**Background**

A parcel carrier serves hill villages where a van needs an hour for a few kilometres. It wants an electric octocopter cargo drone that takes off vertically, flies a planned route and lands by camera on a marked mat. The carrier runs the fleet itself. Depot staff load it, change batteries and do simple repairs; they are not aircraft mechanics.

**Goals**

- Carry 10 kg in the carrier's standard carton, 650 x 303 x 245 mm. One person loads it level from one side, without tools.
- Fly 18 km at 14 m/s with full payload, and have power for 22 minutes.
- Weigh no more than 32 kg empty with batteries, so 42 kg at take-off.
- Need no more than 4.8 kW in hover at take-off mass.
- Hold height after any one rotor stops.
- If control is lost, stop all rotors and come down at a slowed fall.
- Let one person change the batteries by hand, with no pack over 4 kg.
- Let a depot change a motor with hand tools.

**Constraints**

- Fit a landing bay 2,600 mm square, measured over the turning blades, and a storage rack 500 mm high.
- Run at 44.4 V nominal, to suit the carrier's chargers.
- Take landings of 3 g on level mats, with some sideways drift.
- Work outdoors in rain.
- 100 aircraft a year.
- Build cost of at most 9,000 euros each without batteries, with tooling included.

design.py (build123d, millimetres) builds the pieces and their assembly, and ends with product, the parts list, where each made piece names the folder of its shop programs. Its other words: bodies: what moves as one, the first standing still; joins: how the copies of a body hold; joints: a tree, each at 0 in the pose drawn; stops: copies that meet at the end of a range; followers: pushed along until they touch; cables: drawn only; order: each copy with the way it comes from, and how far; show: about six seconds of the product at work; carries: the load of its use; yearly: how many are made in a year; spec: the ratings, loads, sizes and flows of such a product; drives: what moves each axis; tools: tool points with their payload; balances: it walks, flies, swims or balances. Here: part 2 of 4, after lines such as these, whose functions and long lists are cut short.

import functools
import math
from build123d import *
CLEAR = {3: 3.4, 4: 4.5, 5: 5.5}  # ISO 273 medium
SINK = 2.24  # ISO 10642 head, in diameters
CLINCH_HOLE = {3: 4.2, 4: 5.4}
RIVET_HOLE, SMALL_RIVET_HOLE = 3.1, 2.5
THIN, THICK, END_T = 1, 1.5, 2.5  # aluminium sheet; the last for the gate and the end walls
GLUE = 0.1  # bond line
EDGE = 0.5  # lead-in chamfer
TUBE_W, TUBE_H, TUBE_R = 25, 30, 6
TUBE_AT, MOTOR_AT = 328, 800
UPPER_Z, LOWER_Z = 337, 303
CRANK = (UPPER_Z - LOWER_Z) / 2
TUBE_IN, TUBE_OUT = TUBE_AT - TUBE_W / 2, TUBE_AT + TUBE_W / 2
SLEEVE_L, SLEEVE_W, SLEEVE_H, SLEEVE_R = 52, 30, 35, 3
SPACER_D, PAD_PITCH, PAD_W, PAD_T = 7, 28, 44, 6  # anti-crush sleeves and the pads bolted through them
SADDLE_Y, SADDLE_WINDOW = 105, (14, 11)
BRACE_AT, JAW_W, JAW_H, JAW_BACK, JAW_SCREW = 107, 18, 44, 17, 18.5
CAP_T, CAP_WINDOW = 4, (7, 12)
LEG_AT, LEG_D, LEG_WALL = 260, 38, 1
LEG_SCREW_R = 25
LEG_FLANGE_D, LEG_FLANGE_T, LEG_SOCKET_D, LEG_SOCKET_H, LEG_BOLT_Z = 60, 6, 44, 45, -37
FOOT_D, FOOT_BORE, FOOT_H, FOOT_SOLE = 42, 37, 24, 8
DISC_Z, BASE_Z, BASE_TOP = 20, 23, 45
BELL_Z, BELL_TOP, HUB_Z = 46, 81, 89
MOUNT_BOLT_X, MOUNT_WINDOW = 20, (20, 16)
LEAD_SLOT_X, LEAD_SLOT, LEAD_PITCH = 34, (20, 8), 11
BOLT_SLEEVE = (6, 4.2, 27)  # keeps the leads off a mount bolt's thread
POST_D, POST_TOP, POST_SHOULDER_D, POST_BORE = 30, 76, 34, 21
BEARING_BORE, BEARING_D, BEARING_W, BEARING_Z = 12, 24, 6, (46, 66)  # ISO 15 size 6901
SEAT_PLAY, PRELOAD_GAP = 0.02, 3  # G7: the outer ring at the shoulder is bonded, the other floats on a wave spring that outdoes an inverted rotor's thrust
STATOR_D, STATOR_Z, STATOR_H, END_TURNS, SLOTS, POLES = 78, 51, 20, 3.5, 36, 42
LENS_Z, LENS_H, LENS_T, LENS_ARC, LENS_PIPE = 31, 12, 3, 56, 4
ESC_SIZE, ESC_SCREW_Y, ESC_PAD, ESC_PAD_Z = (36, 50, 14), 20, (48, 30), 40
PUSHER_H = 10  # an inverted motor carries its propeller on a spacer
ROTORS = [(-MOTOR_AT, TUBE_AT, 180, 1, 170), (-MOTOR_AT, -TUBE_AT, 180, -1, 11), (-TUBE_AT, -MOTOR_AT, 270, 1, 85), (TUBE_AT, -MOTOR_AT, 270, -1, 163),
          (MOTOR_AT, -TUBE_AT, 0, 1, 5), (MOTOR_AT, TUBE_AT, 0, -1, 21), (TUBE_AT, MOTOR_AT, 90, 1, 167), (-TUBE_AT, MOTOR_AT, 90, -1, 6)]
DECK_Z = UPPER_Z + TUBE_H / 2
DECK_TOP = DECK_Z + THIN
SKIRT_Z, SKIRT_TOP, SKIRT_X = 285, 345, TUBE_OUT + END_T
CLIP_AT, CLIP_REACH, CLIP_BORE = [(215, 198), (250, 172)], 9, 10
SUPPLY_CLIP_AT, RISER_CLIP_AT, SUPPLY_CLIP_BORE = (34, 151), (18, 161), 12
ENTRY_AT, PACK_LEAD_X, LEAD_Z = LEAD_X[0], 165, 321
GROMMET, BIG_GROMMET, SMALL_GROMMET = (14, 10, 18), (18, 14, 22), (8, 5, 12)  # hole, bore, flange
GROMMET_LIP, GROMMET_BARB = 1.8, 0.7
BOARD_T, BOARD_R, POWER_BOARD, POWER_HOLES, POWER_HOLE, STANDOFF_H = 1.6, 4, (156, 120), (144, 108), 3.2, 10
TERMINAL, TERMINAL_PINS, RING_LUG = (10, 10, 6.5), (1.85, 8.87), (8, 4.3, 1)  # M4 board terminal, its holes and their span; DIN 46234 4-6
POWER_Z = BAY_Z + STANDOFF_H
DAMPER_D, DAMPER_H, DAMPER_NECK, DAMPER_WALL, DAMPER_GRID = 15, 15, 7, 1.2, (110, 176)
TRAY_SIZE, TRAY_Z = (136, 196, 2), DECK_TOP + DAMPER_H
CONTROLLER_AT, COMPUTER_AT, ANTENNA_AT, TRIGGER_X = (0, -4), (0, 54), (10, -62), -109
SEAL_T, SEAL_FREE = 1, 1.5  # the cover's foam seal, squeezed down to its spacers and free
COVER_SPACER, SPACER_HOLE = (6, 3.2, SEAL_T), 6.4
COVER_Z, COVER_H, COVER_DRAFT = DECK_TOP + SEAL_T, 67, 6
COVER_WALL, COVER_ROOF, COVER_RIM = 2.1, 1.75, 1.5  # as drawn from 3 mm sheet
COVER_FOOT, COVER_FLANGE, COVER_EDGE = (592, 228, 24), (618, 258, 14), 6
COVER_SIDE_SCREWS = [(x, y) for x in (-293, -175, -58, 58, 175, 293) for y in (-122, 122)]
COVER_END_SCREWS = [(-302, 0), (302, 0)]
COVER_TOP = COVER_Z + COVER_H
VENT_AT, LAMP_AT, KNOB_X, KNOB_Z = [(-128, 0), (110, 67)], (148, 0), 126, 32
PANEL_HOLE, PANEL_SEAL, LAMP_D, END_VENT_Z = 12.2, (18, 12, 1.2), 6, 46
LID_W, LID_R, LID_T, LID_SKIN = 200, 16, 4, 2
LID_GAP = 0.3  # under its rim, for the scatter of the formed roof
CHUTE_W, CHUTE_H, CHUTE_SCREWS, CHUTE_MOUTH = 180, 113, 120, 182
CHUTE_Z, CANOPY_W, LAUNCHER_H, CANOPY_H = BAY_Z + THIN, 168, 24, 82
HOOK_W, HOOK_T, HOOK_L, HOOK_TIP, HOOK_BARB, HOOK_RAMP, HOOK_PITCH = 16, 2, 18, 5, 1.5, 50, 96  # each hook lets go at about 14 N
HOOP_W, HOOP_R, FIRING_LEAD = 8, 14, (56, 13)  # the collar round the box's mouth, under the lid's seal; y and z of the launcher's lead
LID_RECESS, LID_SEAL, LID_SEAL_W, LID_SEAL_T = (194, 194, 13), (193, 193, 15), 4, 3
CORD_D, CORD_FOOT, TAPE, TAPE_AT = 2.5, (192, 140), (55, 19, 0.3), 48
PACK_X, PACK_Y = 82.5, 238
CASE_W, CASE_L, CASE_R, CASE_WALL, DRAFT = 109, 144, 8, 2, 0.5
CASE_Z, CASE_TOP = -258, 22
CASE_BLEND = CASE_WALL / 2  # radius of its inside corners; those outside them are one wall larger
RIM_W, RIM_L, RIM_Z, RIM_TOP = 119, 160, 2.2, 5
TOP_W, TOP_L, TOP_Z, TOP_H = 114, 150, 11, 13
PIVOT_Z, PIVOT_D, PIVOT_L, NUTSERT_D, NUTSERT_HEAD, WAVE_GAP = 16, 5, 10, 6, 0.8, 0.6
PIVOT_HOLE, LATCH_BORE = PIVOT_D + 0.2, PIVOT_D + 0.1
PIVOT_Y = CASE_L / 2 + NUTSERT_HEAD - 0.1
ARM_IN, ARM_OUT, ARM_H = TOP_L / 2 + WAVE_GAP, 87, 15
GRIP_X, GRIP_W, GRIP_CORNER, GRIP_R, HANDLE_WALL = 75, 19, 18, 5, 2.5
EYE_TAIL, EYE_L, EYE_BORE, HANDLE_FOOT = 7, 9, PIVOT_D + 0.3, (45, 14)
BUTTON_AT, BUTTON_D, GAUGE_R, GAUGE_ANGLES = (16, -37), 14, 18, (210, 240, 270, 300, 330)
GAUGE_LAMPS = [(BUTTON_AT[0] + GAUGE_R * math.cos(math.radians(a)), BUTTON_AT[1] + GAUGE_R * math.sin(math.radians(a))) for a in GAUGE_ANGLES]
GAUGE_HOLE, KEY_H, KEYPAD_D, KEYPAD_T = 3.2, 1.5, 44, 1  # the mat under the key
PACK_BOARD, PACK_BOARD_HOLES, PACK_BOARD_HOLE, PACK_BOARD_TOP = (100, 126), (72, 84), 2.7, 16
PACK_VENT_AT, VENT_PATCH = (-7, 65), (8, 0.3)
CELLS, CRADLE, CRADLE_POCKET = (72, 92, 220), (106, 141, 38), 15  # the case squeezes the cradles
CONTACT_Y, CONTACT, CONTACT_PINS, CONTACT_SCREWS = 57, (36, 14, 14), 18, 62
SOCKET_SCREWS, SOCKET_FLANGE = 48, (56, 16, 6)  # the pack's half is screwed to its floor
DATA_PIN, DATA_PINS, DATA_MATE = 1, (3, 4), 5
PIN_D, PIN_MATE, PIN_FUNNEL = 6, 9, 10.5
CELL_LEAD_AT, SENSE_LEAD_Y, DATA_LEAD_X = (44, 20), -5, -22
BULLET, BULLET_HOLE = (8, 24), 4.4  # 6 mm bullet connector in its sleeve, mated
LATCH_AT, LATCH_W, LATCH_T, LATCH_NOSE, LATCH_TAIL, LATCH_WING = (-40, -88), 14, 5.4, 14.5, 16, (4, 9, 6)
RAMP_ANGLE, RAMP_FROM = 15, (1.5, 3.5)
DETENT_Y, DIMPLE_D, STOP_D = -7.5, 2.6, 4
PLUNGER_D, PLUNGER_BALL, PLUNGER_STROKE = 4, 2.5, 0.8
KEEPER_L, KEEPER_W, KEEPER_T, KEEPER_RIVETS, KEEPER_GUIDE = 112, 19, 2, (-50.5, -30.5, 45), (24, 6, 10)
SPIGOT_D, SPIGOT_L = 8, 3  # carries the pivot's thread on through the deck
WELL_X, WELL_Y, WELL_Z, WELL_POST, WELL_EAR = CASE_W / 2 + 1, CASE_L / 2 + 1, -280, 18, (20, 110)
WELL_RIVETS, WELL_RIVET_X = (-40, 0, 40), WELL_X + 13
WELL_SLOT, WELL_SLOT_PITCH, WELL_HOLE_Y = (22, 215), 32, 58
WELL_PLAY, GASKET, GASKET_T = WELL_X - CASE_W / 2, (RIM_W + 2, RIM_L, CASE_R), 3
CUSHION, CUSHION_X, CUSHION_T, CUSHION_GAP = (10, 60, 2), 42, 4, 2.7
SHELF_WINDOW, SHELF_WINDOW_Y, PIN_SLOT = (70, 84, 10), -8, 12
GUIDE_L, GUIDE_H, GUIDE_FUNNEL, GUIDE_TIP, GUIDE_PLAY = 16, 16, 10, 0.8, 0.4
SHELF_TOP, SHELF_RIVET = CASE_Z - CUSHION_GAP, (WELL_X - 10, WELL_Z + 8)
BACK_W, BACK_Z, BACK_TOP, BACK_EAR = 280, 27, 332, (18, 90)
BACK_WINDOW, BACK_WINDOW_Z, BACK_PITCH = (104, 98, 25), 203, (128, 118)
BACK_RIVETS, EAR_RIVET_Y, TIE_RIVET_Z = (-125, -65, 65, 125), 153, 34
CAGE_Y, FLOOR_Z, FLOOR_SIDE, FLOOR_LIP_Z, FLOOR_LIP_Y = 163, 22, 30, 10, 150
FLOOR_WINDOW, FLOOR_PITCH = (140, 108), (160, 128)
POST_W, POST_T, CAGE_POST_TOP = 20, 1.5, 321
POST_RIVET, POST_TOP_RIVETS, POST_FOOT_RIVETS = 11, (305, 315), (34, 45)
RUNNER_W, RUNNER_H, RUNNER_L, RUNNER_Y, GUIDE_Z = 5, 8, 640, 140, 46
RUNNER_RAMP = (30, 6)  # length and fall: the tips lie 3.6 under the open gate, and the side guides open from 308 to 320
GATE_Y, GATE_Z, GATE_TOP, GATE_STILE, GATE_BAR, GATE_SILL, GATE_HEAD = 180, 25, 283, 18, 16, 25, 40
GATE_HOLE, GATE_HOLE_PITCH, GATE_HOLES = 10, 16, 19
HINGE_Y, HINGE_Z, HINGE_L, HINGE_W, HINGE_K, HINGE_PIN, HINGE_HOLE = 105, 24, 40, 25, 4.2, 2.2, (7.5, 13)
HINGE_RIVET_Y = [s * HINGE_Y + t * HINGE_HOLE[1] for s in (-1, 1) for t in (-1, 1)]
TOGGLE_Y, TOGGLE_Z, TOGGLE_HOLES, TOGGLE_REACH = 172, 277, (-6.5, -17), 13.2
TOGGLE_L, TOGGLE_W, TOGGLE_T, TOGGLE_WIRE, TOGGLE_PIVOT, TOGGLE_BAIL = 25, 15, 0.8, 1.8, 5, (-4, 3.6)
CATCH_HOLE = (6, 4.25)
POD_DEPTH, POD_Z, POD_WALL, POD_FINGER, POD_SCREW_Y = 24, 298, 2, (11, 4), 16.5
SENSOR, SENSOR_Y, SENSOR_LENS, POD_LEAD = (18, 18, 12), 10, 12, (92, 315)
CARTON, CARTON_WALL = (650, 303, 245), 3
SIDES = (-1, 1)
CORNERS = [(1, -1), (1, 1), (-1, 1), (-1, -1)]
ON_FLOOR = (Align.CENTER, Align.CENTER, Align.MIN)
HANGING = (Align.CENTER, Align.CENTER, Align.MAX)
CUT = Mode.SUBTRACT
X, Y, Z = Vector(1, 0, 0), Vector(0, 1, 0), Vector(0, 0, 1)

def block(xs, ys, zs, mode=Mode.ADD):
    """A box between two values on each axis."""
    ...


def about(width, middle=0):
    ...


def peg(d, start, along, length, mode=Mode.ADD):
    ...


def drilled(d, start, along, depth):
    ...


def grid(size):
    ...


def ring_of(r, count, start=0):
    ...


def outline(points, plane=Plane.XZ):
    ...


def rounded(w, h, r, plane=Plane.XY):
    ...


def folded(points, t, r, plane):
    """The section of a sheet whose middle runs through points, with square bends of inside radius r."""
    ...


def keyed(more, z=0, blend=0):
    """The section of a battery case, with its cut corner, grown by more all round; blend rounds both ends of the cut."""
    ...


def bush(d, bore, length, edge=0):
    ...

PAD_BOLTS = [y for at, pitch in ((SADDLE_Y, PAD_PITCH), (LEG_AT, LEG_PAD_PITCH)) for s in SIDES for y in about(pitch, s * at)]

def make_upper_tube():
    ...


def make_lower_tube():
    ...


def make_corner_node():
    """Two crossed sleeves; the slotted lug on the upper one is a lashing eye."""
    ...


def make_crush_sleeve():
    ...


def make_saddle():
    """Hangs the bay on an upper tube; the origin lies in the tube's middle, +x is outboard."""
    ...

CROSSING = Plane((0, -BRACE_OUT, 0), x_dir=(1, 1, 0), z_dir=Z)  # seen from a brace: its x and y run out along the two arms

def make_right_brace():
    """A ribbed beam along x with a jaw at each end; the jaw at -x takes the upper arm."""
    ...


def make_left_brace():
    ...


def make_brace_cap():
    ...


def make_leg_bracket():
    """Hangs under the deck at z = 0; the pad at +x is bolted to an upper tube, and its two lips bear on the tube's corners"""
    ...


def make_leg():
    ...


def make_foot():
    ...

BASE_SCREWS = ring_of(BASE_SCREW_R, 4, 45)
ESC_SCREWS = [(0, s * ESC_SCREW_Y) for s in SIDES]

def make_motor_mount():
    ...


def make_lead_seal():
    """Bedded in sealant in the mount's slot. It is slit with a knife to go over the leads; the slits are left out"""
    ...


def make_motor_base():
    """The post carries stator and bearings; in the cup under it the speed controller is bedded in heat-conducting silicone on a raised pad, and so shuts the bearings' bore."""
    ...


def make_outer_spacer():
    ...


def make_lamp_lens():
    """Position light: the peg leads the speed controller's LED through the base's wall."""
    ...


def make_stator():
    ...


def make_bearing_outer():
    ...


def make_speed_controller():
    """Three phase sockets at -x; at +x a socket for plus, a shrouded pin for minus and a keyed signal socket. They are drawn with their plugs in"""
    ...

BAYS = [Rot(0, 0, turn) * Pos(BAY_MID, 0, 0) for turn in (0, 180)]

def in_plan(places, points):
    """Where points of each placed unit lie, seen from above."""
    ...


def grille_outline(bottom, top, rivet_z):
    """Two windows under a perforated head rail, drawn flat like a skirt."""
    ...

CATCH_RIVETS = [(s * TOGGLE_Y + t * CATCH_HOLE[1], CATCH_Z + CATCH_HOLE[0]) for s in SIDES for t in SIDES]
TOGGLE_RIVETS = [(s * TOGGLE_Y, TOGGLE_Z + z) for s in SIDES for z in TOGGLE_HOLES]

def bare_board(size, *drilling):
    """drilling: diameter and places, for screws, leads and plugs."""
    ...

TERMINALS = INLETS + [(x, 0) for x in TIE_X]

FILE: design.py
def make_damper():
    """A hollow ball; its necks snap into the deck below z = 0 and into the tray above."""
    neck, seat, bore, middle = DAMPER_NECK / 2, DAMPER_NECK / 2 + 1.5, DAMPER_NECK / 2 - 1.5, DAMPER_H / 2
    with BuildPart() as damper:
        with BuildSketch(Plane.XZ):
            with BuildLine():
                ThreePointArc((seat, 0), (DAMPER_D / 2, middle), (seat, DAMPER_H))
                Polyline((seat, DAMPER_H), (bore, DAMPER_H), (bore, DAMPER_H - DAMPER_WALL), (seat - 0.7, DAMPER_H - DAMPER_WALL))
                ThreePointArc((seat - 0.7, DAMPER_H - DAMPER_WALL), (DAMPER_D / 2 - DAMPER_WALL, middle), (seat - 0.7, DAMPER_WALL))
                Polyline((seat - 0.7, DAMPER_WALL), (bore, DAMPER_WALL), (bore, 0), (seat, 0))
            make_face()
        revolve(axis=Axis.Z)
        for z, side, panel in ((0, -1, THIN), (DAMPER_H, 1, TRAY_SIZE[2])):
            head = [(bore, 0), (neck, 0), (neck, panel), (neck + GROMMET_BARB, panel), (neck - GROMMET_BARB, panel + GROMMET_LIP), (bore, panel + GROMMET_LIP)]
            revolve(outline([(r, z + side * h) for r, h in head]), Axis.Z)
    return damper.part


def power_plug(size):
    """The leads leave at +y. Only the socket is soldered to the board, and the keyed plug pulls out; they are drawn as one"""
    with BuildPart() as plug:
        block(about(size[0]), (0, size[1]), (0, size[2]))
        chamfer(plug.edges().filter_by(Axis.Y).group_by(Axis.X)[0], 2)
        block(about(size[0]), about(0.6, size[1] / 2), (size[2] - 0.6, size[2]), CUT)
    return plug.part


def grommet(size, panel=THIN):
    """The push-in kind: a flange on z = 0, and a cone that snaps out behind the panel."""
    hole, bore, flange = (d / 2 for d in size)
    tip = -panel - GROMMET_LIP
    with BuildPart() as ring:
        revolve(outline([(bore, GROMMET_LIP), (flange - 0.7, GROMMET_LIP), (flange, 0), (hole, 0), (hole, -panel), (hole + GROMMET_BARB, -panel), (hole - GROMMET_BARB, tip), (bore, tip)]), Axis.Z)
    return ring.part


def cable_clip(bore):
    """Its tab lies under z = 0, its loop at -x."""
    centre = (-CLIP_REACH, 5, -bore / 2 - 1)
    with BuildPart() as clip:
        block((-CLIP_REACH, 5), about(10), (-1, 0))
        peg(bore + 2, centre, -Y, 10)
        drilled(bore, centre, -Y, 10)
        Hole(RIVET_HOLE / 2)
    return clip.part


# ---------------------------------------------------------------- cover and parachute

KNOB_SEAT = Plane((KNOB_X, KNOB_Z * math.tan(math.radians(COVER_DRAFT)) - COVER_FOOT[1] / 2, KNOB_Z), x_dir=X, z_dir=(-Y).rotate(Axis.X, -COVER_DRAFT))
VENT_SEAT = Plane((COVER_FOOT[0] / 2 - END_VENT_Z * math.tan(math.radians(COVER_DRAFT)), 0, END_VENT_Z), x_dir=Y, z_dir=X.rotate(Axis.Y, -COVER_DRAFT))


def cover_form(inset, plate):
    """The hood on a plate: the cover's outside, or with inset = wall the tool that it is drawn over."""
    length, width, corner = COVER_FOOT
    level, top, root = (0, COVER_H - COVER_ROOF, 3) if inset else (COVER_RIM, COVER_H, 2.5)
    with BuildPart() as form:
        extrude(rounded(length - 2 * inset, width - 2 * inset, corner - inset), top, taper=COVER_DRAFT)
        fillet(form.edges().group_by(Axis.Z)[-1], COVER_EDGE - inset)
        block(about(plate[0]), about(plate[1]), (-10, level))
        fillet(form.faces().filter_by(Plane.XY).sort_by(Axis.Z)[1].inner_wires()[0].edges(), root)
    return form.part


def make_cover():
    plate = [size + 10 for size in COVER_FLANGE[:2]]
    with BuildPart() as cover:
        add(cover_form(0, plate))
        add(cover_form(COVER_WALL, plate), mode=CUT)
        extrude(rounded(*COVER_FLANGE), COVER_H, mode=Mode.INTERSECT)
        extrude(rounded(CHUTE_MOUTH, CHUTE_MOUTH, 10), COVER_H, mode=CUT)
        for d, points in ((CLEAR[3], COVER_SIDE_SCREWS + COVER_END_SCREWS), (PANEL_HOLE, VENT_AT), (LAMP_D, [LAMP_AT])):
            with Locations(*points):
                Hole(d / 2)
        with Locations(KNOB_SEAT, VENT_SEAT):
            Cylinder(PANEL_HOLE / 2, 4 * COVER_WALL, mode=CUT)
    return cover.part


def make_cover_seal():
    with BuildPart() as seal:
        with BuildSketch():
            RectangleRounded(*COVER_FLANGE)
            RectangleRounded(*COVER_FOOT, mode=CUT)
            with Locations(*COVER_SIDE_SCREWS, *COVER_END_SCREWS):
                Circle(SPACER_HOLE / 2, mode=CUT)
        extrude(amount=SEAL_FREE)
    return seal.part


def make_breather():
    with BuildPart() as vent:
        Cylinder(8.5, 2.5, align=ON_FLOOR)
        chamfer(vent.edges().sort_by(Axis.Z)[-1], 0.8)
        Cylinder(6, 10, align=HANGING)
        drilled(8, (0, 0, 1.5), Z, 1)
    return vent.part


def make_status_lamp():
    with BuildPart() as lamp:
        Cylinder(4.5, 2.5, align=ON_FLOOR)
        fillet(lamp.edges().sort_by(Axis.Z)[-1], 2)
        Cylinder(LAMP_D / 2 - GLUE, 12, align=HANGING)
    return lamp.part


def make_arming_switch():
    with BuildPart() as switch:
        Cylinder(9, 2, align=ON_FLOOR)
        Cylinder(6, 10, align=HANGING)
        Cylinder(5, 22, align=HANGING)
        drilled(6.1, (0, 0, 2), -Z, 10)
    return switch.part


def make_arming_knob():
    with BuildPart() as knob:
        with BuildSketch(Plane.XY.offset(2.1)) as grip:
            RegularPolygon(14.5, 6)
            fillet(grip.vertices(), 5)
        extrude(amount=15)
        chamfer(knob.edges().group_by(Axis.Z)[-1], 1.5)
        peg(6, (0, 0, 2.1), -Z, 10)
    return knob.part


HOOK_CATCH = COVER_TOP - HOOK_L + HOOK_TIP  # height of the faces by which the lid's hooks hold
HOOP_Z = COVER_TOP - COVER_ROOF - END_T  # height of the shoulders that carry the collar


def make_parachute_box():
    """Four walls folded up from the floor, each with two windows for the lid's hooks and two shoulders for the collar"""
    half, mid = (CHUTE_W - THIN) / 2, THIN / 2
    with BuildPart() as box:
        for plane in (Plane.XZ, Plane.YZ):
            extrude(folded([(-half, CHUTE_H), (-half, mid), (half, mid), (half, CHUTE_H)], THIN, THIN, plane), CHUTE_W / 2 - 3, both=True)
        for plane in (Plane.XZ, Plane.YZ):
            with BuildSketch(plane):
                with Locations((0, HOOK_CATCH - CHUTE_Z - 3)), GridLocations(HOOK_PITCH, 0, 2, 1):
                    RectangleRounded(HOOK_W + 4, 6, 1)
                with Locations((0, 58)), GridLocations(54, 0, 3, 1):
                    RectangleRounded(42, 52, 8)
            extrude(amount=CHUTE_W, both=True, mode=CUT)
        with Locations((0, 0, HOOP_Z - CHUTE_Z)), GridLocations(CHUTE_W, CHUTE_W, 2, 2):
            Box(2 * HOOP_R, 2 * HOOP_R, CHUTE_H, align=ON_FLOOR, mode=CUT)
        drilled(SMALL_GROMMET[0], (-CHUTE_W / 2, *FIRING_LEAD), X, THIN)
        with GridLocations(CHUTE_SCREWS, CHUTE_SCREWS, 2, 2):
            Hole(CLEAR[4] / 2)
    return box.part


def make_box_collar():
    """A closed hoop round the parachute box: its corners rest on the walls' shoulders. It carries the cover's roof under the lid's seal, and keeps the hooks from pushing the walls apart"""
    with BuildPart() as collar:
        with BuildSketch():
            RectangleRounded(CHUTE_W + 2 * HOOP_W, CHUTE_W + 2 * HOOP_W, HOOP_R)
            RectangleRounded(CHUTE_W + 2 * GLUE, CHUTE_W + 2 * GLUE, HOOP_R, mode=CUT)
            with PolarLocations(CHUTE_W / 2, 4), GridLocations(0, HOOK_PITCH, 1, 2):
                Rectangle(2 * HOOK_BARB, HOOK_W + 4, mode=CUT)
        extrude(amount=END_T)
    return collar.part


def make_launcher():
    with BuildPart() as launcher:
        extrude(rounded(CANOPY_W, CANOPY_W, 14), LAUNCHER_H)
        for x, y in grid((CHUTE_SCREWS, CHUTE_SCREWS)):
            drilled(4, (x, y, 0), Z, 10)
    return launcher.part


def make_canopy():
    with BuildPart() as canopy:
        extrude(rounded(CANOPY_W, CANOPY_W, 20), CANOPY_H)
        fillet(canopy.edges().group_by(Axis.Z)[-1], 10)
    return canopy.part


def make_parachute_lid():
    """Its seal lies on the cover at z = 0; the launcher throws it off its ramped hooks."""
    face, catch, under = CHUTE_W / 2 - THIN - GLUE, HOOK_CATCH - COVER_TOP, LID_T - LID_SKIN
    crest = catch - HOOK_BARB / math.tan(math.radians(HOOK_RAMP))
    hook = [(face, under), (face, catch), (face + HOOK_BARB, crest), (face + HOOK_BARB, crest - 0.5), (face - 0.5, -HOOK_L), (face - HOOK_T, -HOOK_L), (face - HOOK_T, under)]
    with BuildPart() as lid:
        extrude(rounded(LID_W, LID_W, LID_R, Plane.XY.offset(LID_GAP)), LID_T - LID_GAP)
        fillet(lid.edges().group_by(Axis.Z)[-1], 1)
        extrude(rounded(*LID_RECESS), under, mode=CUT)
        with PolarLocations(LID_W * 0.65, 4, 45):  # ways out for the bridle
            Box(40, CORD_D + 2, CORD_D + 0.3, align=ON_FLOOR, mode=CUT)
        for turn in (0, 90, 180, 270):
            for along in about(HOOK_PITCH):
                extrude(outline(hook, Plane.XZ.rotated((0, 0, turn)).offset(along)), HOOK_W / 2, both=True)
    return lid.part


def make_lid_seal():
    """One side of the foam seal under the lid; it butts against a bridle cord at each end"""
    start = CORD_D * math.sin(math.radians(45))
    with BuildPart() as seal:
        with BuildSketch():
            RectangleRounded(*LID_SEAL)
            offset(amount=-LID_SEAL_W, mode=CUT)
            Polygon((start, 0), (start + LID_W, -LID_W), (start + LID_W, LID_W), align=None, mode=Mode.INTERSECT)
        extrude(amount=LID_SEAL_T)  # the lid, which gives a little on its hooks, squeezes it by a quarter
    return seal.part


def make_cord_tape():
    """Holds a bridle cord, which runs along y, down on the deck, and tears off as the canopy opens."""
    length, width, t = TAPE
    half = [(-length / 2, 0), (-CORD_D - 1, 0), (-CORD_D / 2, CORD_D + 0.2)]
    under = half + [(-x, z) for x, z in half[::-1]]
    with BuildPart() as tape:
        extrude(outline(under + [(x, z + t) for x, z in under[::-1]]), width / 2, both=True)
    return tape.part


POD_BACK, POD_FLOOR = SKIRT_X - TUBE_AT, POD_Z - UPPER_Z
SENSOR_X = POD_BACK + POD_DEPTH - POD_WALL - SENSOR[0] / 2


def make_camera_pod():
    """Hooks over a saddle and shares its origin; open toward the skirt."""
    front, top, tail = POD_BACK + POD_DEPTH, SLEEVE_H / 2 + POD_FINGER[1], -TUBE_W / 2 - PAD_T
    with BuildPart() as pod:
        block((POD_BACK, front), about(PAD_W), (POD_FLOOR, top))
        fillet(pod.edges().filter_by(Axis.Y).group_by(Axis.X)[-1].sort_by(Axis.Z)[-1], 8)
        block((POD_BACK, front - POD_WALL), about(PAD_W - 2 * POD_WALL), (POD_FLOOR + POD_WALL, SLEEVE_H / 2 - 2), CUT)
        block((POD_BACK, SLEEVE_W / 2 + 0.3), about(PAD_W), (SKIRT_TOP - UPPER_Z, SLEEVE_H / 2), CUT)
        for side in SIDES:
            block((tail, POD_BACK), about(POD_FINGER[0], side * POD_SCREW_Y), (SLEEVE_H / 2, top))
            drilled(CLEAR[3], (tail + PAD_T / 2, side * POD_SCREW_Y, top), -Z, POD_FINGER[1])
            drilled(SENSOR_LENS + 0.5, (SENSOR_X, side * SENSOR_Y, POD_FLOOR), Z, POD_WALL)
    return pod.part


def make_sensor():
    with BuildPart() as sensor:
        Box(*SENSOR, align=ON_FLOOR)
        Cylinder(SENSOR_LENS / 2, 6, align=HANGING)
    return sensor.part


# ---------------------------------------------------------------- battery and its well

SLOPE = math.tan(math.radians(DRAFT))
FOOT_TAPER = SLOPE * (RIM_TOP - CASE_Z)


def case_outside():
    """Drafted both ways from the top of the rim, where the mould parts."""
    with BuildPart() as body:
        loft([keyed(more, z, CASE_BLEND + CASE_WALL) for more, z in ((0, RIM_TOP), (-FOOT_TAPER, CASE_Z))], ruled=True)
        extrude(rounded(CASE_W, CASE_L, CASE_R, Plane.XY.offset(RIM_TOP)), CASE_TOP - RIM_TOP, taper=DRAFT)
        fillet(body.edges().group_by(Axis.Z)[0], CASE_BLEND + CASE_WALL)
        extrude(rounded(RIM_W, RIM_L, CASE_R, Plane.XY.offset(RIM_Z)), RIM_TOP - RIM_Z)
        rim_roots = [edge for face in body.faces() for wire in face.inner_wires() for edge in wire.edges()]
        fillet(rim_roots, CASE_BLEND)
    return body.part


def case_room():
    with BuildPart() as room:
        loft([keyed(-CASE_WALL - SLOPE * (RIM_TOP - z), z, CASE_BLEND) for z in (CASE_Z + CASE_WALL, RIM_TOP)], ruled=True)
        fillet(room.edges().group_by(Axis.Z)[0], CASE_BLEND)
        ends = [(z, CASE_WALL + SLOPE * (RIM_TOP - z)) for z in (RIM_TOP, CASE_TOP)]
        loft([rounded(CASE_W - 2 * less, CASE_L - 2 * less, CASE_R - less, Plane.XY.offset(z)) for z, less in ends], ruled=True)
        block(about(CONTACT[0] + 0.4), about(CONTACT[1] + 0.4, CONTACT_Y), (CASE_Z, CASE_Z + CASE_WALL))
        for x in about(SOCKET_SCREWS):
            peg(CLEAR[3], (x, CONTACT_Y, CASE_Z), Z, CASE_WALL)
    return room.part


def make_battery_case():
    with BuildPart() as case:
        add(case_outside())
        add(case_room(), mode=CUT)
        drilled(NUTSERT_D, (0, CASE_L / 2, PIVOT_Z), -Y, CASE_L)
    return case.part


def top_outside():
    with BuildPart() as body:
        extrude(rounded(TOP_W, TOP_L, CASE_R + 2, Plane.XY.offset(TOP_Z)), TOP_H, taper=DRAFT)
        fillet(body.edges().group_by(Axis.Z)[-1], 2)
    return body.part


def top_room():
    """All that the core forms: the hollow with its four bosses, and the holes for button, lamps and vent."""
    with BuildPart() as room:
        extrude(rounded(TOP_W - 2 * CASE_WALL, TOP_L - 2 * CASE_WALL, CASE_R, Plane.XY.offset(TOP_Z)), CASE_TOP - TOP_Z, taper=DRAFT)
        fillet(room.edges().group_by(Axis.Z)[-1], 0.5)
        with Locations(*[(x, y, PACK_BOARD_TOP) for x, y in grid(PACK_BOARD_HOLES)]):
            Cone(2.4, 2.5, CASE_TOP - PACK_BOARD_TOP, align=ON_FLOOR, mode=CUT)
            Cylinder(0.85, CASE_TOP - PACK_BOARD_TOP, align=ON_FLOOR)
        for d, points in ((BUTTON_D + 0.4, [BUTTON_AT]), (GAUGE_HOLE, [*GAUGE_LAMPS, PACK_VENT_AT])):
            for x, y in points:
                peg(d, (x, y, CASE_TOP), Z, CASE_WALL)
    return room.part


def make_battery_top():
    with BuildPart() as top:
        add(top_outside())
        add(top_room(), mode=CUT)
        drilled(PIVOT_HOLE, (0, TOP_L / 2, PIVOT_Z), -Y, TOP_L)
    return top.part


def handle_form(inset, start):
    """The bow with its rounded top, from x = start on: its outside, or with inset = wall its hollow."""
    near, far = about(GRIP_W, GRIP_X)
    half = [(near, ARM_IN - 6), (near - 6, ARM_IN), (-GRIP_X, ARM_IN), (-GRIP_X, ARM_OUT), (far - GRIP_CORNER, ARM_OUT), (far, ARM_OUT - GRIP_CORNER)]
    with BuildPart() as form:
        with BuildSketch(Plane.XY.offset(-ARM_H / 2)) as plan:
            Polygon(*[(x, -y) for x, y in half], *half[::-1], align=None)
            fillet(plan.vertices().filter_by(lambda v: v.X > 0), 8)
            if inset:
                offset(amount=-inset)
        extrude(amount=ARM_H - inset, taper=DRAFT)
        fillet(form.edges().group_by(Axis.Z)[-1].filter_by(lambda e: e.center().X > -GRIP_X / 2), GRIP_R - inset)
        with Locations(Plane((start, 0, 0), z_dir=(-1, 0, SLOPE))):
            Box(4 * ARM_OUT, 4 * ARM_OUT, 2 * GRIP_X, align=ON_FLOOR, mode=CUT)
    return form.part


def handle_outside():
    with BuildPart() as body:
        add(handle_form(0, -EYE_TAIL))
        with BuildSketch(Plane.XY.offset(-ARM_H / 2)):
            with Locations(*[(HANDLE_FOOT[0], s * (ARM_IN + HANDLE_WALL / 2)) for s in SIDES]):
                Rectangle(HANDLE_FOOT[1], HANDLE_WALL)
        extrude(amount=ARM_H / 2 + RIM_TOP - PIVOT_Z, taper=2)
        with BuildSketch(Plane.XY.offset(ARM_H / 2)):  # room for the pivots' heads
            with Locations(*[(EYE_L - 15, s * (PIVOT_Y + PIVOT_L + 5 - SLOPE * ARM_H)) for s in SIDES]):
                Rectangle(30, 10)
        extrude(amount=-ARM_H, taper=DRAFT, mode=CUT)
    return body.part


def handle_room():
    """All that the core forms: the hollow, and a slot in each eye."""
    start, end = HANDLE_WALL - EYE_TAIL, EYE_L + 2 * HANDLE_WALL
    with BuildPart() as room:
        add(handle_form(HANDLE_WALL, EYE_L + HANDLE_WALL))
        with BuildSketch(Plane.XY.offset(-ARM_H / 2)):
            with Locations(*[((start + end) / 2, s * (ARM_IN + PIVOT_Y + PIVOT_L) / 2) for s in SIDES]):
                Rectangle(end - start, 2)
        extrude(amount=ARM_H - GRIP_R + 1, taper=DRAFT)
    return room.part


def make_battery_handle():
    """Turns about y. Its feet lie on the case's rim when it is folded; friction holds it anywhere else."""
    with BuildPart() as handle:
        add(handle_outside())
        add(handle_room(), mode=CUT)
        drilled(EYE_BORE, (0, ARM_OUT, 0), -Y, 2 * ARM_OUT)
    return handle.part


def make_cell_cradle():
    """A foam collar for each end of the cells, with ways for the leads on three sides"""
    section = keyed((CRADLE[0] - CASE_W) / 2)
    with BuildPart() as cradle:
        with BuildSketch():
            add(section)
            mirror(about=Plane.YZ, mode=Mode.INTERSECT)
            with Locations((0, CELL_LEAD_AT[1])), GridLocations(2 * CELL_LEAD_AT[0] + 21, 0, 2, 1):
                RectangleRounded(30, 20, CASE_R, mode=CUT)
            RectangleRounded(CELLS[0] - 20, CELLS[1] - 20, CASE_R, mode=CUT)
            with Locations((0, CONTACT_Y + 11.5)):
                RectangleRounded(SOCKET_FLANGE[0] + 12, 40, CASE_R, mode=CUT)
        extrude(amount=CRADLE[2])
        extrude(rounded(*CELLS[:2], CASE_R, Plane.XY.offset(CRADLE[2])), -CRADLE_POCKET, mode=CUT)
    return cradle.part


def make_cell_stack():
    """Twelve pouch cells, drawn as one block of their foil"""
    with BuildPart() as cells:
        with BuildSketch():
            RectangleRounded(*CELLS[:2], CASE_R)
            with GridLocations(CELLS[0], 7.4, 2, 11):
                Rectangle(3, 0.8, mode=CUT)
        extrude(amount=CELLS[2])
    return cells.part


BULLETS = [(s * x, y) for x, y in (CELL_LEAD_AT, (CONTACT_PINS / 2, CONTACT_Y)) for s in SIDES]  # plus and minus of the cells, then of the contact


def make_battery_board():
    return bare_board(PACK_BOARD, (PACK_BOARD_HOLE, grid(PACK_BOARD_HOLES)), (BULLET_HOLE, BULLETS), (1.8, [(BUTTON_AT[0], y) for y in about(9, BUTTON_AT[1])]))


def make_pack_plug():
    """Only the half at z = 0 is soldered to the board, and the lead's half pulls out; they are drawn as one"""
    with BuildPart() as plug:
        Cylinder(BULLET[0] / 2, BULLET[1], align=ON_FLOOR)
        chamfer(plug.edges().sort_by(Axis.Z)[-1], 1)
    return plug.part


def make_vent_patch():
    with BuildPart() as patch:
        Cylinder(VENT_PATCH[0] / 2, VENT_PATCH[1], align=HANGING)
    return patch.part

def make_gauge_button():
    with BuildPart() as button:
        Box(12, 12, 3.5, align=ON_FLOOR)
        Cylinder(3.5, 4.3, align=ON_FLOOR)
    return button.part


def make_keypad():
    """A translucent mat bonded by its rim under the battery's top: its key and five light pegs shut the holes there."""
    with BuildPart() as keypad:
        with BuildSketch():
            with Locations(BUTTON_AT):
                Circle(KEYPAD_D / 2)
            with Locations(grid(PACK_BOARD_HOLES)[0]):
                Circle(2.8, mode=CUT)
        extrude(amount=-KEYPAD_T)
        peg(BUTTON_D, (*BUTTON_AT, 0), Z, KEY_H)
        for x, y in GAUGE_LAMPS:
            peg(GAUGE_HOLE - GLUE, (x, y, 0), Z, CASE_WALL)
    return keypad.part


def make_pack_contact():
    with BuildPart() as contact:
        Box(*CONTACT, align=ON_FLOOR)
        with Locations((0, 0, CASE_WALL)):
            Box(*SOCKET_FLANGE, align=ON_FLOOR)
        with GridLocations(SOCKET_SCREWS, 0, 2, 1):
            Hole(1.5)
        for x, y in grid(DATA_PINS):
            drilled(DATA_PIN + 0.1, (x, y, 0), Z, DATA_MATE + 2)
        for x in about(CONTACT_PINS):
            with Locations(Plane((x, 0, 0), z_dir=-Z)):
                CounterSinkHole(PIN_D / 2 + 0.05, PIN_FUNNEL / 2, PIN_MATE + 3, 90)
    return contact.part


def make_well_contact():
    with BuildPart() as contact:
        Box(*CONTACT, align=HANGING)
        Box(CONTACT_SCREWS + 8, CONTACT[1], 5, align=HANGING)
        for x in about(CONTACT_PINS):
            peg(PIN_D, (x, 0, 0), Z, THICK + CUSHION_GAP + PIN_MATE)
        chamfer(contact.edges().group_by(Axis.Z)[-1], 2)
        for x, y in grid(DATA_PINS):
            peg(DATA_PIN, (x, y, 0), Z, THICK + CUSHION_GAP + DATA_MATE)
        with GridLocations(CONTACT_SCREWS, 0, 2, 1):
            Hole(1.5)
    return contact.part


def make_well_side():
    """A slotted channel on the pack's +x side, with an ear that is riveted under the deck."""
    x, y, top = WELL_X + THIN / 2, WELL_Y + THIN / 2, -1.5 * THIN
    middle = (WELL_Z + 10) / 2
    with BuildPart() as side:
        extrude(folded([(x - WELL_POST, -y), (x, -y), (x, y), (x - WELL_POST, y)], THIN, THIN, Plane.XY.offset(WELL_Z)), -WELL_Z - 5, dir=Z)
        extrude(folded([(x, -10), (x, top), (x + WELL_EAR[0], top)], THIN, THIN, Plane.XZ), WELL_EAR[1] / 2, both=True)
        with BuildSketch(Plane.YZ.offset(WELL_X)):
            with Locations((0, middle)):
                with GridLocations(WELL_SLOT_PITCH, 0, 3, 1):
                    RectangleRounded(*WELL_SLOT, 6)
                with GridLocations(2 * WELL_HOLE_Y, GATE_HOLE_PITCH, 2, 14):
                    Circle(GATE_HOLE / 2)
            with Locations((-CONTACT_Y, WELL_Z), (CONTACT_Y, WELL_Z)):  # way for the leads
                RectangleRounded(16, 38, 4)
        extrude(amount=THIN, mode=CUT)
        with Locations(*[(WELL_RIVET_X, at) for at in WELL_RIVETS]):
            Hole(RIVET_HOLE / 2)
        drilled(RIVET_HOLE, (SHELF_RIVET[0], -2 * y, SHELF_RIVET[1]), Y, 4 * y)
    return side.part


def make_well_back():
    """The shear web that ties the two wells at +y and the cargo floor to the deck; the leads pass between its ears"""
    y, top = CAGE_Y + THIN / 2, DECK_Z - THIN / 2
    with BuildPart() as back:
        block(about(BACK_W), about(THIN, y), (BACK_Z, BACK_TOP))
        for x in about(BACK_W - BACK_EAR[1]):
            extrude(folded([(y, BACK_TOP), (y, top), (y - BACK_EAR[0], top)], THIN, THIN, Plane.YZ.offset(x)), BACK_EAR[1] / 2, both=True)
        with BuildSketch(Plane.XZ.offset(-y)):
            with Locations((0, BACK_WINDOW_Z)), GridLocations(*BACK_PITCH, 2, 2):
                RectangleRounded(*BACK_WINDOW)
            with Locations(*[(x, TIE_RIVET_Z) for x in BACK_RIVETS], *[(s * PACK_X + t * SHELF_RIVET[0], DECK_TOP + SHELF_RIVET[1]) for s, t in CORNERS]):
                Circle(RIVET_HOLE / 2)
        extrude(amount=THIN, both=True, mode=CUT)
        for x in BACK_RIVETS:
            drilled(RIVET_HOLE, (x, EAR_RIVET_Y, DECK_Z), -Z, THIN)
    return back.part


def make_well_shelf():
    """Its top lies on z = 0."""
    y, low = WELL_Y - THICK / 2, WELL_Z - SHELF_TOP
    with BuildPart() as shelf:
        extrude(folded([(-y, low), (-y, -THICK / 2), (y, -THICK / 2), (y, low)], THICK, THICK, Plane.YZ), WELL_X - 2, both=True)
        with BuildSketch():
            with Locations((0, SHELF_WINDOW_Y)):
                RectangleRounded(*SHELF_WINDOW)
            with Locations((0, CONTACT_Y)):
                SlotCenterToCenter(CONTACT_PINS, PIN_SLOT)
                with GridLocations(CONTACT_SCREWS, 0, 2, 1):
                    Circle(CLEAR[3] / 2)
        extrude(amount=-THICK, mode=CUT)
        for side in SIDES:
            drilled(RIVET_HOLE, (side * SHELF_RIVET[0], -WELL_Y, SHELF_RIVET[1] - SHELF_TOP), Y, 2 * WELL_Y)
    return shelf.part


def make_well_cushion():
    with BuildPart() as cushion:
        extrude(rounded(*CUSHION), CUSHION_T)  # the latched pack squeezes it
    return cushion.part


def make_foot_guide():
    """The heel lies on the origin, in a corner of the well. Three of them centre the foot of the drafted case before the pins meet"""
    wall, top = WELL_PLAY + FOOT_TAPER - GUIDE_PLAY, GUIDE_H + GUIDE_FUNNEL
    with BuildPart() as guide:
        block((-GUIDE_L, 0), (-GUIDE_L, 0), (0, top))
        fillet(guide.edges().filter_by(Axis.Z).sort_by_distance((0, 0, 0))[0], 2 * THIN)
        loft([rounded(2 * GUIDE_L, 2 * GUIDE_L, CASE_R + WELL_PLAY - t, Plane((-GUIDE_L - t, -GUIDE_L - t, z)))
              for t, z in ((wall, 0), (wall, GUIDE_H), (GUIDE_TIP, top))], ruled=True, mode=CUT)
    return guide.part


def make_rim_gasket():
    with BuildPart() as gasket:
        extrude(rounded(*GASKET), GASKET_T)  # the case's rim squeezes it
        extrude(keyed(WELL_PLAY), GASKET_T, mode=CUT)
    return gasket.part


STOP_AT = -(LATCH_W + STOP_D) / 2  # x and y from the button's pivot


def make_latch_plate():
    """Carries the turn button with its ball plunger, a post that stops it shut and open, and a lug that guides the pack past the deck's edge."""
    plunger, post = (LATCH_AT[0], DETENT_Y), (LATCH_AT[0] + STOP_AT, STOP_AT)
    with BuildPart() as plate:
        extrude(rounded(KEEPER_L, KEEPER_W, 4, Plane((0, (LATCH_W - KEEPER_W) / 2, 0))), KEEPER_T)
        with BuildSketch() as boss:
            with Locations((LATCH_AT[0], 0)):
                Polygon((6, 6), (-6, 6), (-6, -2), (-11.5, -7.5), (-11.5, -11.5), (6, -11.5), align=None)
            fillet(boss.vertices().filter_by(lambda v: v.Y > -5), 5.5)
            fillet(boss.vertices().filter_by(lambda v: v.Y < -5), 2)
        extrude(amount=RIM_TOP)
        peg(STOP_D, (*post, 0), Z, KEEPER_GUIDE[2])
        drilled(PLUNGER_D + GLUE, (*plunger, 0), Z, RIM_TOP)
        peg(SPIGOT_D, (LATCH_AT[0], 0, 0), -Z, SPIGOT_L)
        block(about(KEEPER_GUIDE[0]), (-LATCH_W / 2, KEEPER_GUIDE[1] - LATCH_W / 2), (0, KEEPER_GUIDE[2]))
        with Locations((LATCH_AT[0], 0)):
            Hole(2)
        with Locations(*[(x, 0) for x in KEEPER_RIVETS]):
            Hole(RIVET_HOLE / 2)
    return plate.part


RAMP = Plane((*RAMP_FROM, 0), x_dir=Y, z_dir=(-Z).rotate(Axis.Y, -RAMP_ANGLE))


def make_turn_button():
    """Its nose, at +y, lies over the case's rim and draws it down by the ramp on its leading side; the plunger's ball clicks into the dimple under its tail."""
    with BuildPart() as button:
        with BuildSketch():
            with Locations((0, (LATCH_NOSE - LATCH_TAIL) / 2)):
                RectangleRounded(LATCH_W, LATCH_NOSE + LATCH_TAIL, 5)
            Circle(LATCH_BORE / 2, mode=CUT)
        extrude(amount=LATCH_T)
        chamfer(button.faces().sort_by(Axis.Z)[0].outer_wire().edges(), EDGE)
        extrude(rounded(*LATCH_WING[:2], 1.5, Plane((0, LATCH_WING[1] / 2 - LATCH_TAIL, LATCH_T))), LATCH_WING[2])
        with Locations(RAMP):
            Box(LATCH_NOSE, LATCH_W, LATCH_T, align=Align.MIN, mode=CUT)
        with Locations((0, DETENT_Y)):
            Cone(DIMPLE_D / 2, 0, DIMPLE_D / 2, align=ON_FLOOR, mode=CUT)
    return button.part


def make_plunger_body():
    """Its nose lies on z = 0, and its foot on the deck."""
    with BuildPart() as body:
        Cylinder(PLUNGER_D / 2, RIM_TOP, align=HANGING)
        chamfer(body.edges().filter_by(GeomType.CIRCLE), 0.3)
        drilled(PLUNGER_BALL + 0.1, (0, 0, 0), -Z, RIM_TOP - 1)
    return body.part


def make_plunger_ball():
    with BuildPart() as ball:
        with Locations((0, 0, PLUNGER_STROKE - PLUNGER_BALL / 2)):
            Sphere(PLUNGER_BALL / 2)
    return ball.part


# ---------------------------------------------------------------- cargo cage

POST_L = CAGE_POST_TOP - FLOOR_Z
# across the leg behind the skirt, height over the ground, diameter; the large ones clear the latch's rivets
POST_HOLES = [*[(POST_RIVET, z, RIVET_HOLE) for z in POST_TOP_RIVETS], *[(y - CAGE_Y, z, SMALL_RIVET_HOLE) for y, z in CATCH_RIVETS[2:]],
              *[(y - CAGE_Y, z, 8.5) for y, z in TOGGLE_RIVETS[2:]]]


@functools.cache
def make_right_post():
    """An angle standing on its corner: the leg along x lies behind a skirt, the leg along y beside the floor."""
    with BuildPart() as post:
        extrude(outline([(0, 0), (POST_W, 0), (POST_W, POST_T), (POST_T, POST_T), (POST_T, POST_W), (0, POST_W)], Plane.XY), POST_L)
        for x, z, d in POST_HOLES:
            drilled(d, (x, 0, z - FLOOR_Z), Y, POST_T)
        for z in POST_FOOT_RIVETS:
            drilled(RIVET_HOLE, (0, POST_RIVET, z - FLOOR_Z), X, POST_T)
    return post.part


def make_left_post():
    with BuildPart() as post:
        mirror(make_right_post(), Plane((0, 0, 0), z_dir=(1, -1, 0)))
    return post.part


def make_cargo_floor():
    """Its underside lies on z = 0; the sides are folded up, the ends down."""
    y, lip, mid = CAGE_Y - THIN / 2, FLOOR_LIP_Z - FLOOR_Z, THIN / 2
    rear, front = mid - TUBE_OUT, SKIRT_X - mid
    with BuildPart() as floor:
        extrude(folded([(-y, FLOOR_SIDE), (-y, mid), (y, mid), (y, FLOOR_SIDE)], THIN, THIN, Plane.YZ), TUBE_OUT - 4, both=True)
        extrude(folded([(rear, lip), (rear, mid), (front, mid), (front, lip)], THIN, THIN, Plane.XZ), FLOOR_LIP_Y, both=True)
        with BuildSketch():
            with GridLocations(*FLOOR_PITCH, 4, 2):
                RectangleRounded(*FLOOR_WINDOW, 15)
        extrude(amount=THIN, mode=CUT)
        for at in HINGE_RIVET_Y:
            drilled(RIVET_HOLE, (SKIRT_X, at, HINGE_Z - HINGE_HOLE[0] - FLOOR_Z), -X, 2 * SKIRT_X)
        for side in SIDES:
            for z in POST_FOOT_RIVETS:
                drilled(RIVET_HOLE, (side * (TUBE_OUT - POST_RIVET), CAGE_Y, z - FLOOR_Z), -Y, 2 * CAGE_Y)
        for x in BACK_RIVETS:
            drilled(RIVET_HOLE, (x, CAGE_Y, TIE_RIVET_Z - FLOOR_Z), -Y, 2 * CAGE_Y)
    return floor.part


def make_runner():
    """Flat bar on edge, ramped toward the gate: two carry the carton and two guide its sides."""
    end, (run, fall) = RUNNER_L / 2, RUNNER_RAMP
    with BuildPart() as runner:
        extrude(outline([(-end, 0), (end, 0), (end, RUNNER_H - fall), (end - run, RUNNER_H), (-end, RUNNER_H)]), RUNNER_W / 2, both=True)
    return runner.part


def make_gate():
    with BuildPart() as gate:
        extrude(grille_outline(GATE_Z, GATE_TOP, HINGE_Z + HINGE_HOLE[0]), END_T)
        with Locations(*TOGGLE_RIVETS):
            Hole(SMALL_RIVET_HOLE / 2)
    return gate.part


def hinge_leaf(side):
    """The fixed leaf (-1) has the outer knuckles and the pin, the moving leaf (1) the middle knuckle."""
    third, axis = HINGE_L / 3, HINGE_K / 2
    with BuildPart() as leaf:
        block((side * (axis + 0.2), side * HINGE_W / 2), about(HINGE_L), (0, 1))
        for y, width in ([(0, third - 0.15)] if side > 0 else [(-third, third), (third, third)]):
            block((0, side * (axis + 0.2)), about(width, y), (0, 1))
            peg(HINGE_K, (0, y - width / 2, axis), Y, width)
        peg(HINGE_PIN + 0.06 * (side > 0), (0, -HINGE_L / 2, axis), Y, HINGE_L, CUT if side > 0 else Mode.ADD)
        with Locations(*[(side * HINGE_HOLE[0], s * HINGE_HOLE[1]) for s in SIDES]):
            Hole(RIVET_HOLE / 2)
    return leaf.part


LEVER_W = TOGGLE_W - 2 * TOGGLE_WIRE - 2


def make_toggle_base():
    width, ear = LEVER_W - 2 * TOGGLE_T - 0.3, 2.7
    with BuildPart() as base:
        block((4 - TOGGLE_L, ear), about(width), (0, TOGGLE_T))
        block((-ear, ear), about(width), (0, TOGGLE_PIVOT))
        peg(2 * ear, (0, -width / 2, TOGGLE_PIVOT), Y, width)
        block(about(3 * ear), about(width - 2 * TOGGLE_T), (TOGGLE_T, 10), CUT)
        peg(2, (0, -LEVER_W / 2 - 0.7, TOGGLE_PIVOT), Y, LEVER_W + 1.4)
        with Locations(*[(x, 0) for x in TOGGLE_HOLES]):
            Hole(SMALL_RIVET_HOLE / 2)
    return base.part


def make_toggle_lever():
    top = TOGGLE_PIVOT + 3.8
    with BuildPart() as lever:
        with BuildSketch(Plane.XZ):
            Polygon((0, top), (4 - TOGGLE_L, top), (-TOGGLE_L, top + 1.6), (-TOGGLE_L, top + 0.8), (4 - TOGGLE_L, top - TOGGLE_T), (-5, 1.8), (0, 1.3), align=None)
            with Locations((0, TOGGLE_PIVOT)):
                Circle(3.7)
        extrude(amount=LEVER_W / 2, both=True)
        block((-TOGGLE_L, 0), about(LEVER_W - 2 * TOGGLE_T), (0, top - TOGGLE_T), CUT)
        block((0, 5), about(LEVER_W - 2 * TOGGLE_T), (0, top), CUT)
        drilled(2.1, (0, -LEVER_W / 2, TOGGLE_PIVOT), Y, LEVER_W)
        drilled(TOGGLE_WIRE + 0.1, (TOGGLE_BAIL[0], -LEVER_W / 2, TOGGLE_BAIL[1]), Y, LEVER_W)
    return lever.part


def make_toggle_bail():
    """Its bowed legs spring as the lever passes centre; they are drawn straight"""
    (x, z), y, end = TOGGLE_BAIL, (TOGGLE_W - TOGGLE_WIRE) / 2, TOGGLE_REACH + TOGGLE_WIRE / 2
    with BuildPart() as bail:
        with BuildLine():
            path = FilletPolyline((x - 1.2, -y, z), (end, -y, z), (end, y, z), (x - 1.2, y, z), radius=2.3)
        with BuildSketch(Plane((x - 1.2, -y, z), z_dir=X)):
            Circle(TOGGLE_WIRE / 2)
        sweep(path=path)
        for side in SIDES:
            peg(TOGGLE_WIRE - 0.1, (x, side * y, z), -side * Y, y - LEVER_W / 2 + TOGGLE_T)
    return bail.part


def make_toggle_catch():
    with BuildPart() as catch:
        block((0, 9.5), about(TOGGLE_W), (0, TOGGLE_T))
        extrude(outline([(0, 0), (0, 5), (1.8, 6.6), (1.3, 7.2), (-TOGGLE_T, 5.3), (-TOGGLE_T, 0)]), TOGGLE_W / 4, both=True)
        with Locations(*[(CATCH_HOLE[0], s * CATCH_HOLE[1]) for s in SIDES]):
            Hole(SMALL_RIVET_HOLE / 2)
    return catch.part


def make_carton():
    with BuildPart() as carton:
        Box(*CARTON, align=ON_FLOOR)
        fillet(carton.edges(), 3)
        with Locations((0, 0, CARTON[2] / 2)):
            Box(*(size - 2 * CARTON_WALL for size in CARTON), mode=CUT)
    return carton.part


# ---------------------------------------------------------------- fasteners


def screw(d, length, head, key):
    """head: radius and z of its outline, from the shank up."""
    top = head[-1][1]
    with BuildPart() as part:
        revolve(outline([(0, -length), (0.38 * d, -length), (d / 2, 0.12 * d - length), *head, (0, top)]), Axis.Z)
        with BuildSketch(Plane.XY.offset(top)):
            RegularPolygon(key / 2, 6, major_radius=False)
        extrude(amount=-0.35 * d, mode=CUT)
    return part.part


def cap_screw(d, length):
    r = {3: 5.5, 4: 7, 5: 8.5}[d] / 2
    return screw(d, length, [(d / 2, 0), (r, 0), (r, 0.9 * d), (0.9 * r, d)], {3: 2.5, 4: 3, 5: 4}[d])


def button_screw(d, length):
    return screw(d, length, [(d / 2, 0), (0.95 * d, 0), (0.95 * d, 0.1 * d), (0.75 * d, 0.36 * d), (0.42 * d, 0.55 * d)], {3: 2, 4: 2.5, 5: 3}[d])


def sunk_screw(d, length):
    return screw(d, length, [(d / 2, (1 - SINK) * d / 2), (SINK * d / 2, 0)], 2)


def make_board_screw():
    return screw(2.2, 6.5, [(1.1, 0), (2.1, 0), (2.1, 1.1), (1.4, 1.8)], 1.5)


def shoulder_screw(length):
    return screw(4, 8, [(2, -2), (1.5, -2), (1.5, 0), (PIVOT_D / 2, 0), (PIVOT_D / 2, length), (4.5, length), (4.5, length + 3.6), (4.1, length + 4)], 2.5)


def nut(d, flats, height, collar=0):
    with BuildPart() as part:
        with BuildSketch():
            RegularPolygon(flats / 2, 6, major_radius=False)
        extrude(amount=height)
        if collar:
            Cylinder(0.45 * flats, height + collar, align=ON_FLOOR)
        Hole(d / 2)
    return part.part


def clinch_nut(d):
    with BuildPart() as part:
        Cylinder({3: 6.3, 4: 7.9}[d] / 2, d / 2, align=ON_FLOOR)
        Cylinder(CLINCH_HOLE[d] / 2, 0.9, align=HANGING)
        Hole(d / 2)
    return part.part


def make_rivet_nut():
    """Drawn without the bulge that setting raises behind the wall"""
    with BuildPart() as part:
        Cylinder(4.5, NUTSERT_HEAD, align=ON_FLOOR)
        Cylinder(NUTSERT_D / 2, 7, align=HANGING)
        Hole(2)
    return part.part


def rivet(d, grip):
    """Drawn set: one head on z = 0, the other behind the grip."""
    with BuildPart() as part:
        with BuildSketch(Plane.XZ):
            with BuildLine():
                TangentArc((0, 0.6 * d), (0.875 * d, 0), tangent=(1, 0))
                Polyline((0.875 * d, 0), (d / 2, 0), (d / 2, -grip / 2), (0, -grip / 2), (0, 0.6 * d))
            make_face()
        revolve(axis=Axis.Z)
        mirror(about=Plane.XY.offset(-grip / 2))
    return part.part


# ---------------------------------------------------------------- places


def facing(point, way):
    """Stands a round part on point with its z along way."""
    return Plane(point, z_dir=way).location


def on(units, *places):
    """Each of places on each of units, unit by unit."""
    return [unit * (place if isinstance(place, Location) else Pos(*place)) for unit in units for place in places]


def at_height(points, z, way=Z):
    return [facing((x, y, z), way) for x, y in points]


FLIP = Rot(180, 0, 0)
HALF_TURNS = [Rot(0, 0, 0), Rot(0, 0, 180)]
UPPER_TUBES = on(HALF_TURNS, Pos(TUBE_AT, 0, UPPER_Z) * Rot(0, 0, 90))
LOWER_TUBES = on(HALF_TURNS, (0, -TUBE_AT, LOWER_Z))
NODES = on(HALF_TURNS, *[(TUBE_AT, s * TUBE_AT, LOWER_Z + CRANK) for s in SIDES])
SADDLES = on(HALF_TURNS, *[(TUBE_AT, s * SADDLE_Y, UPPER_Z) for s in SIDES])
LEGS = on(HALF_TURNS, *[(LEG_AT, s * LEG_AT, 0) for s in SIDES])
RIGHT_BRACES = on(HALF_TURNS, Pos(TUBE_AT, TUBE_AT, LOWER_Z + CRANK) * CROSSING.location.inverse())
LEFT_BRACES = on(HALF_TURNS, Pos(TUBE_AT, -TUBE_AT, LOWER_Z + CRANK) * Rot(0, 0, -90) * CROSSING.location.inverse())
BRACE_CAPS = on(UPPER_TUBES + LOWER_TUBES, *[Pos(s * (TUBE_AT + BRACE_AT), TUBE_W / 2, 0) * Rot(-90, 0, 0) for s in SIDES])
DRIVES = [Pos(x, y, UPPER_Z if heading % 180 else LOWER_Z) * Rot(0, 0, heading) * Rot(90 - 90 * up, 0, 0) for x, y, heading, up, _ in ROTORS]
SPINNERS = [drive * Rot(0, 0, up * (blades - heading)) for drive, (_, _, heading, up, blades) in zip(DRIVES, ROTORS)]
HUBS = [spinner * Pos(0, 0, HUB_Z + PUSHER_H * (k % 2)) for k, spinner in enumerate(SPINNERS)]
END_WALLS = on(HALF_TURNS, Plane.YZ.offset(TUBE_OUT).location)
FRONT = END_WALLS[:1]
HINGES = on(FRONT, *[Pos(s * HINGE_Y, HINGE_Z, END_T) * Rot(0, 0, 90) for s in SIDES])
TOGGLES = on(FRONT, *[Pos(s * TOGGLE_Y, TOGGLE_Z, END_T) * Rot(0, 0, 90) for s in SIDES])
SUPPLY_CLIPS = on(HALF_TURNS, *[Pos(s * x, y, DECK_Z) * Rot(0, 0, turn) for s in SIDES for (x, y), turn in ((SUPPLY_CLIP_AT, 90), (RISER_CLIP_AT, 90 - 90 * s))])
TRAYS = on(BAYS, (0, 0, TRAY_Z + TRAY_SIZE[2]))  # their tops
POD = SADDLES[1]
KNOB = Pos(0, 0, COVER_Z) * KNOB_SEAT.offset(SEAL_T).location
TRIGGER_PLACE = Pos(TRIGGER_X, 0, CHUTE_Z) * Rot(0, 0, 90)
VENTS = [*at_height(VENT_AT, COVER_TOP + SEAL_T), Pos(0, 0, COVER_Z) * VENT_SEAT.offset(SEAL_T).location]
BOARD_TOP, UNDER_BOARD = POWER_Z + BOARD_T, PACK_BOARD_TOP - BOARD_T
TERMINAL_TOP = BOARD_TOP + TERMINAL[2]
LUGS = [Pos(x, y, TERMINAL_TOP) * Rot(0, 0, 180 * (y < -1)) for x, y in in_plan(BAYS, TERMINALS)]
CORD_RUN = Vector(LEG_AT, LEG_AT) - Vector(CORD_FOOT)
TAPES = [Plane((sx * CORD_FOOT[0], sy * CORD_FOOT[1], DECK_TOP), x_dir=(sy * CORD_RUN.Y, -sx * CORD_RUN.X, 0), z_dir=Z).location * Pos(0, TAPE_AT) for sx, sy in CORNERS]

if __name__ == "__main__":

    def copies(piece, places):
        return [place * piece for place in places]

    assembly = Compound(children=[
        *copies(make_upper_tube(), UPPER_TUBES),  # Upper tube
        *copies(make_lower_tube(), LOWER_TUBES),  # Lower tube
        *copies(make_corner_node(), NODES),  # Corner node
        *copies(button_screw(4, 40), on(UPPER_TUBES + LOWER_TUBES, *[facing((s * TUBE_AT, -SLEEVE_W / 2, 0), -Y) for s in SIDES])),  # Node bolt
        *copies(nut(4, 7, 3.2, 1.8), on(UPPER_TUBES + LOWER_TUBES, *[facing((s * TUBE_AT, SLEEVE_W / 2, 0), Y) for s in SIDES])),  # Node nut
        *copies(grommet(GROMMET), on(UPPER_TUBES + LOWER_TUBES, *[facing((s * ENTRY_AT, TUBE_W / 2, 0), Y) for s in SIDES])),  # Tube grommet
        *copies(make_crush_sleeve(), on(END_WALLS, *[facing((y, UPPER_Z, 0), -Z) for y in PAD_BOLTS])),  # Crush sleeve
        *copies(button_screw(4, 35), on(END_WALLS, *[(y, UPPER_Z, END_T) for y in PAD_BOLTS])),  # Pad bolt
        *copies(make_saddle(), SADDLES),  # Saddle
        *copies(make_right_brace(), RIGHT_BRACES),  # Right brace
        *copies(make_left_brace(), LEFT_BRACES),  # Left brace
        *copies(make_brace_cap(), BRACE_CAPS),  # Brace cap
        *copies(cap_screw(3, 10), on(BRACE_CAPS, *[(0, s * JAW_SCREW, CAP_T) for s in SIDES])),  # Cap screw
        *copies(make_leg_bracket(), on(LEGS, (0, 0, DECK_Z))),  # Leg bracket
        *copies(button_screw(3, 6), on(LEGS, *at_height(ring_of(LEG_SCREW_R, 4), DECK_TOP))),  # Deck screw
        *copies(make_leg(), on(LEGS, (0, 0, FOOT_SOLE))),  # Leg
        *copies(cap_screw(4, 50), [facing((sx * LEG_AT, sy * (LEG_AT - LEG_SOCKET_D / 2), DECK_Z + LEG_BOLT_Z), -sy * Y) for sx, sy in CORNERS]),  # Leg bolt
        *copies(nut(4, 7, 3.2, 1.8), [facing((sx * LEG_AT, sy * (LEG_AT + LEG_SOCKET_D / 2), DECK_Z + LEG_BOLT_Z), sy * Y) for sx, sy in CORNERS]),  # Leg nut
        *copies(make_foot(), LEGS),  # Foot

        *copies(make_motor_mount(), DRIVES),  # Motor mount
        *copies(cap_screw(4, 40), on(DRIVES, *at_height([(s * MOUNT_BOLT_X, 0) for s in SIDES], -SLEEVE_H / 2, -Z))),  # Mount bolt
        *copies(bush(*BOLT_SLEEVE), on(DRIVES, *[(s * MOUNT_BOLT_X, 0, -BOLT_SLEEVE[2] / 2) for s in SIDES])),  # Bolt sleeve
        *copies(make_lead_seal(), on(DRIVES, (LEAD_SLOT_X, 0, DISC_Z))),  # Lead seal
        *copies(make_speed_controller(), DRIVES),  # Speed controller
        *copies(button_screw(3, 20), on(DRIVES, *at_height(ESC_SCREWS, ESC_PAD_Z - ESC_SIZE[2], -Z))),  # Controller screw
        *copies(make_motor_base(), DRIVES),  # Motor base
        *copies(button_screw(4, 10), on(DRIVES, *at_height(BASE_SCREWS, DISC_Z, -Z))),  # Base screw
        *copies(make_lamp_lens(), on(DRIVES, (0, 0, LENS_Z))),  # Lamp lens
        *copies(make_stator(), on(DRIVES, (0, 0, STATOR_Z))),  # Stator
        *copies(make_bearing_outer(), on(DRIVES, *[(0, 0, z) for z in BEARING_Z])),  # Bearing outer
        *copies(make_outer_spacer(), on(DRIVES, (0, 0, BEARING_Z[0] + BEARING_W))),  # Outer spacer
        *copies(bush(BEARING_D - 0.3, POST_BORE - 1, PRELOAD_GAP), on(DRIVES, (0, 0, BEARING_Z[1] - PRELOAD_GAP))),  # Preload washer
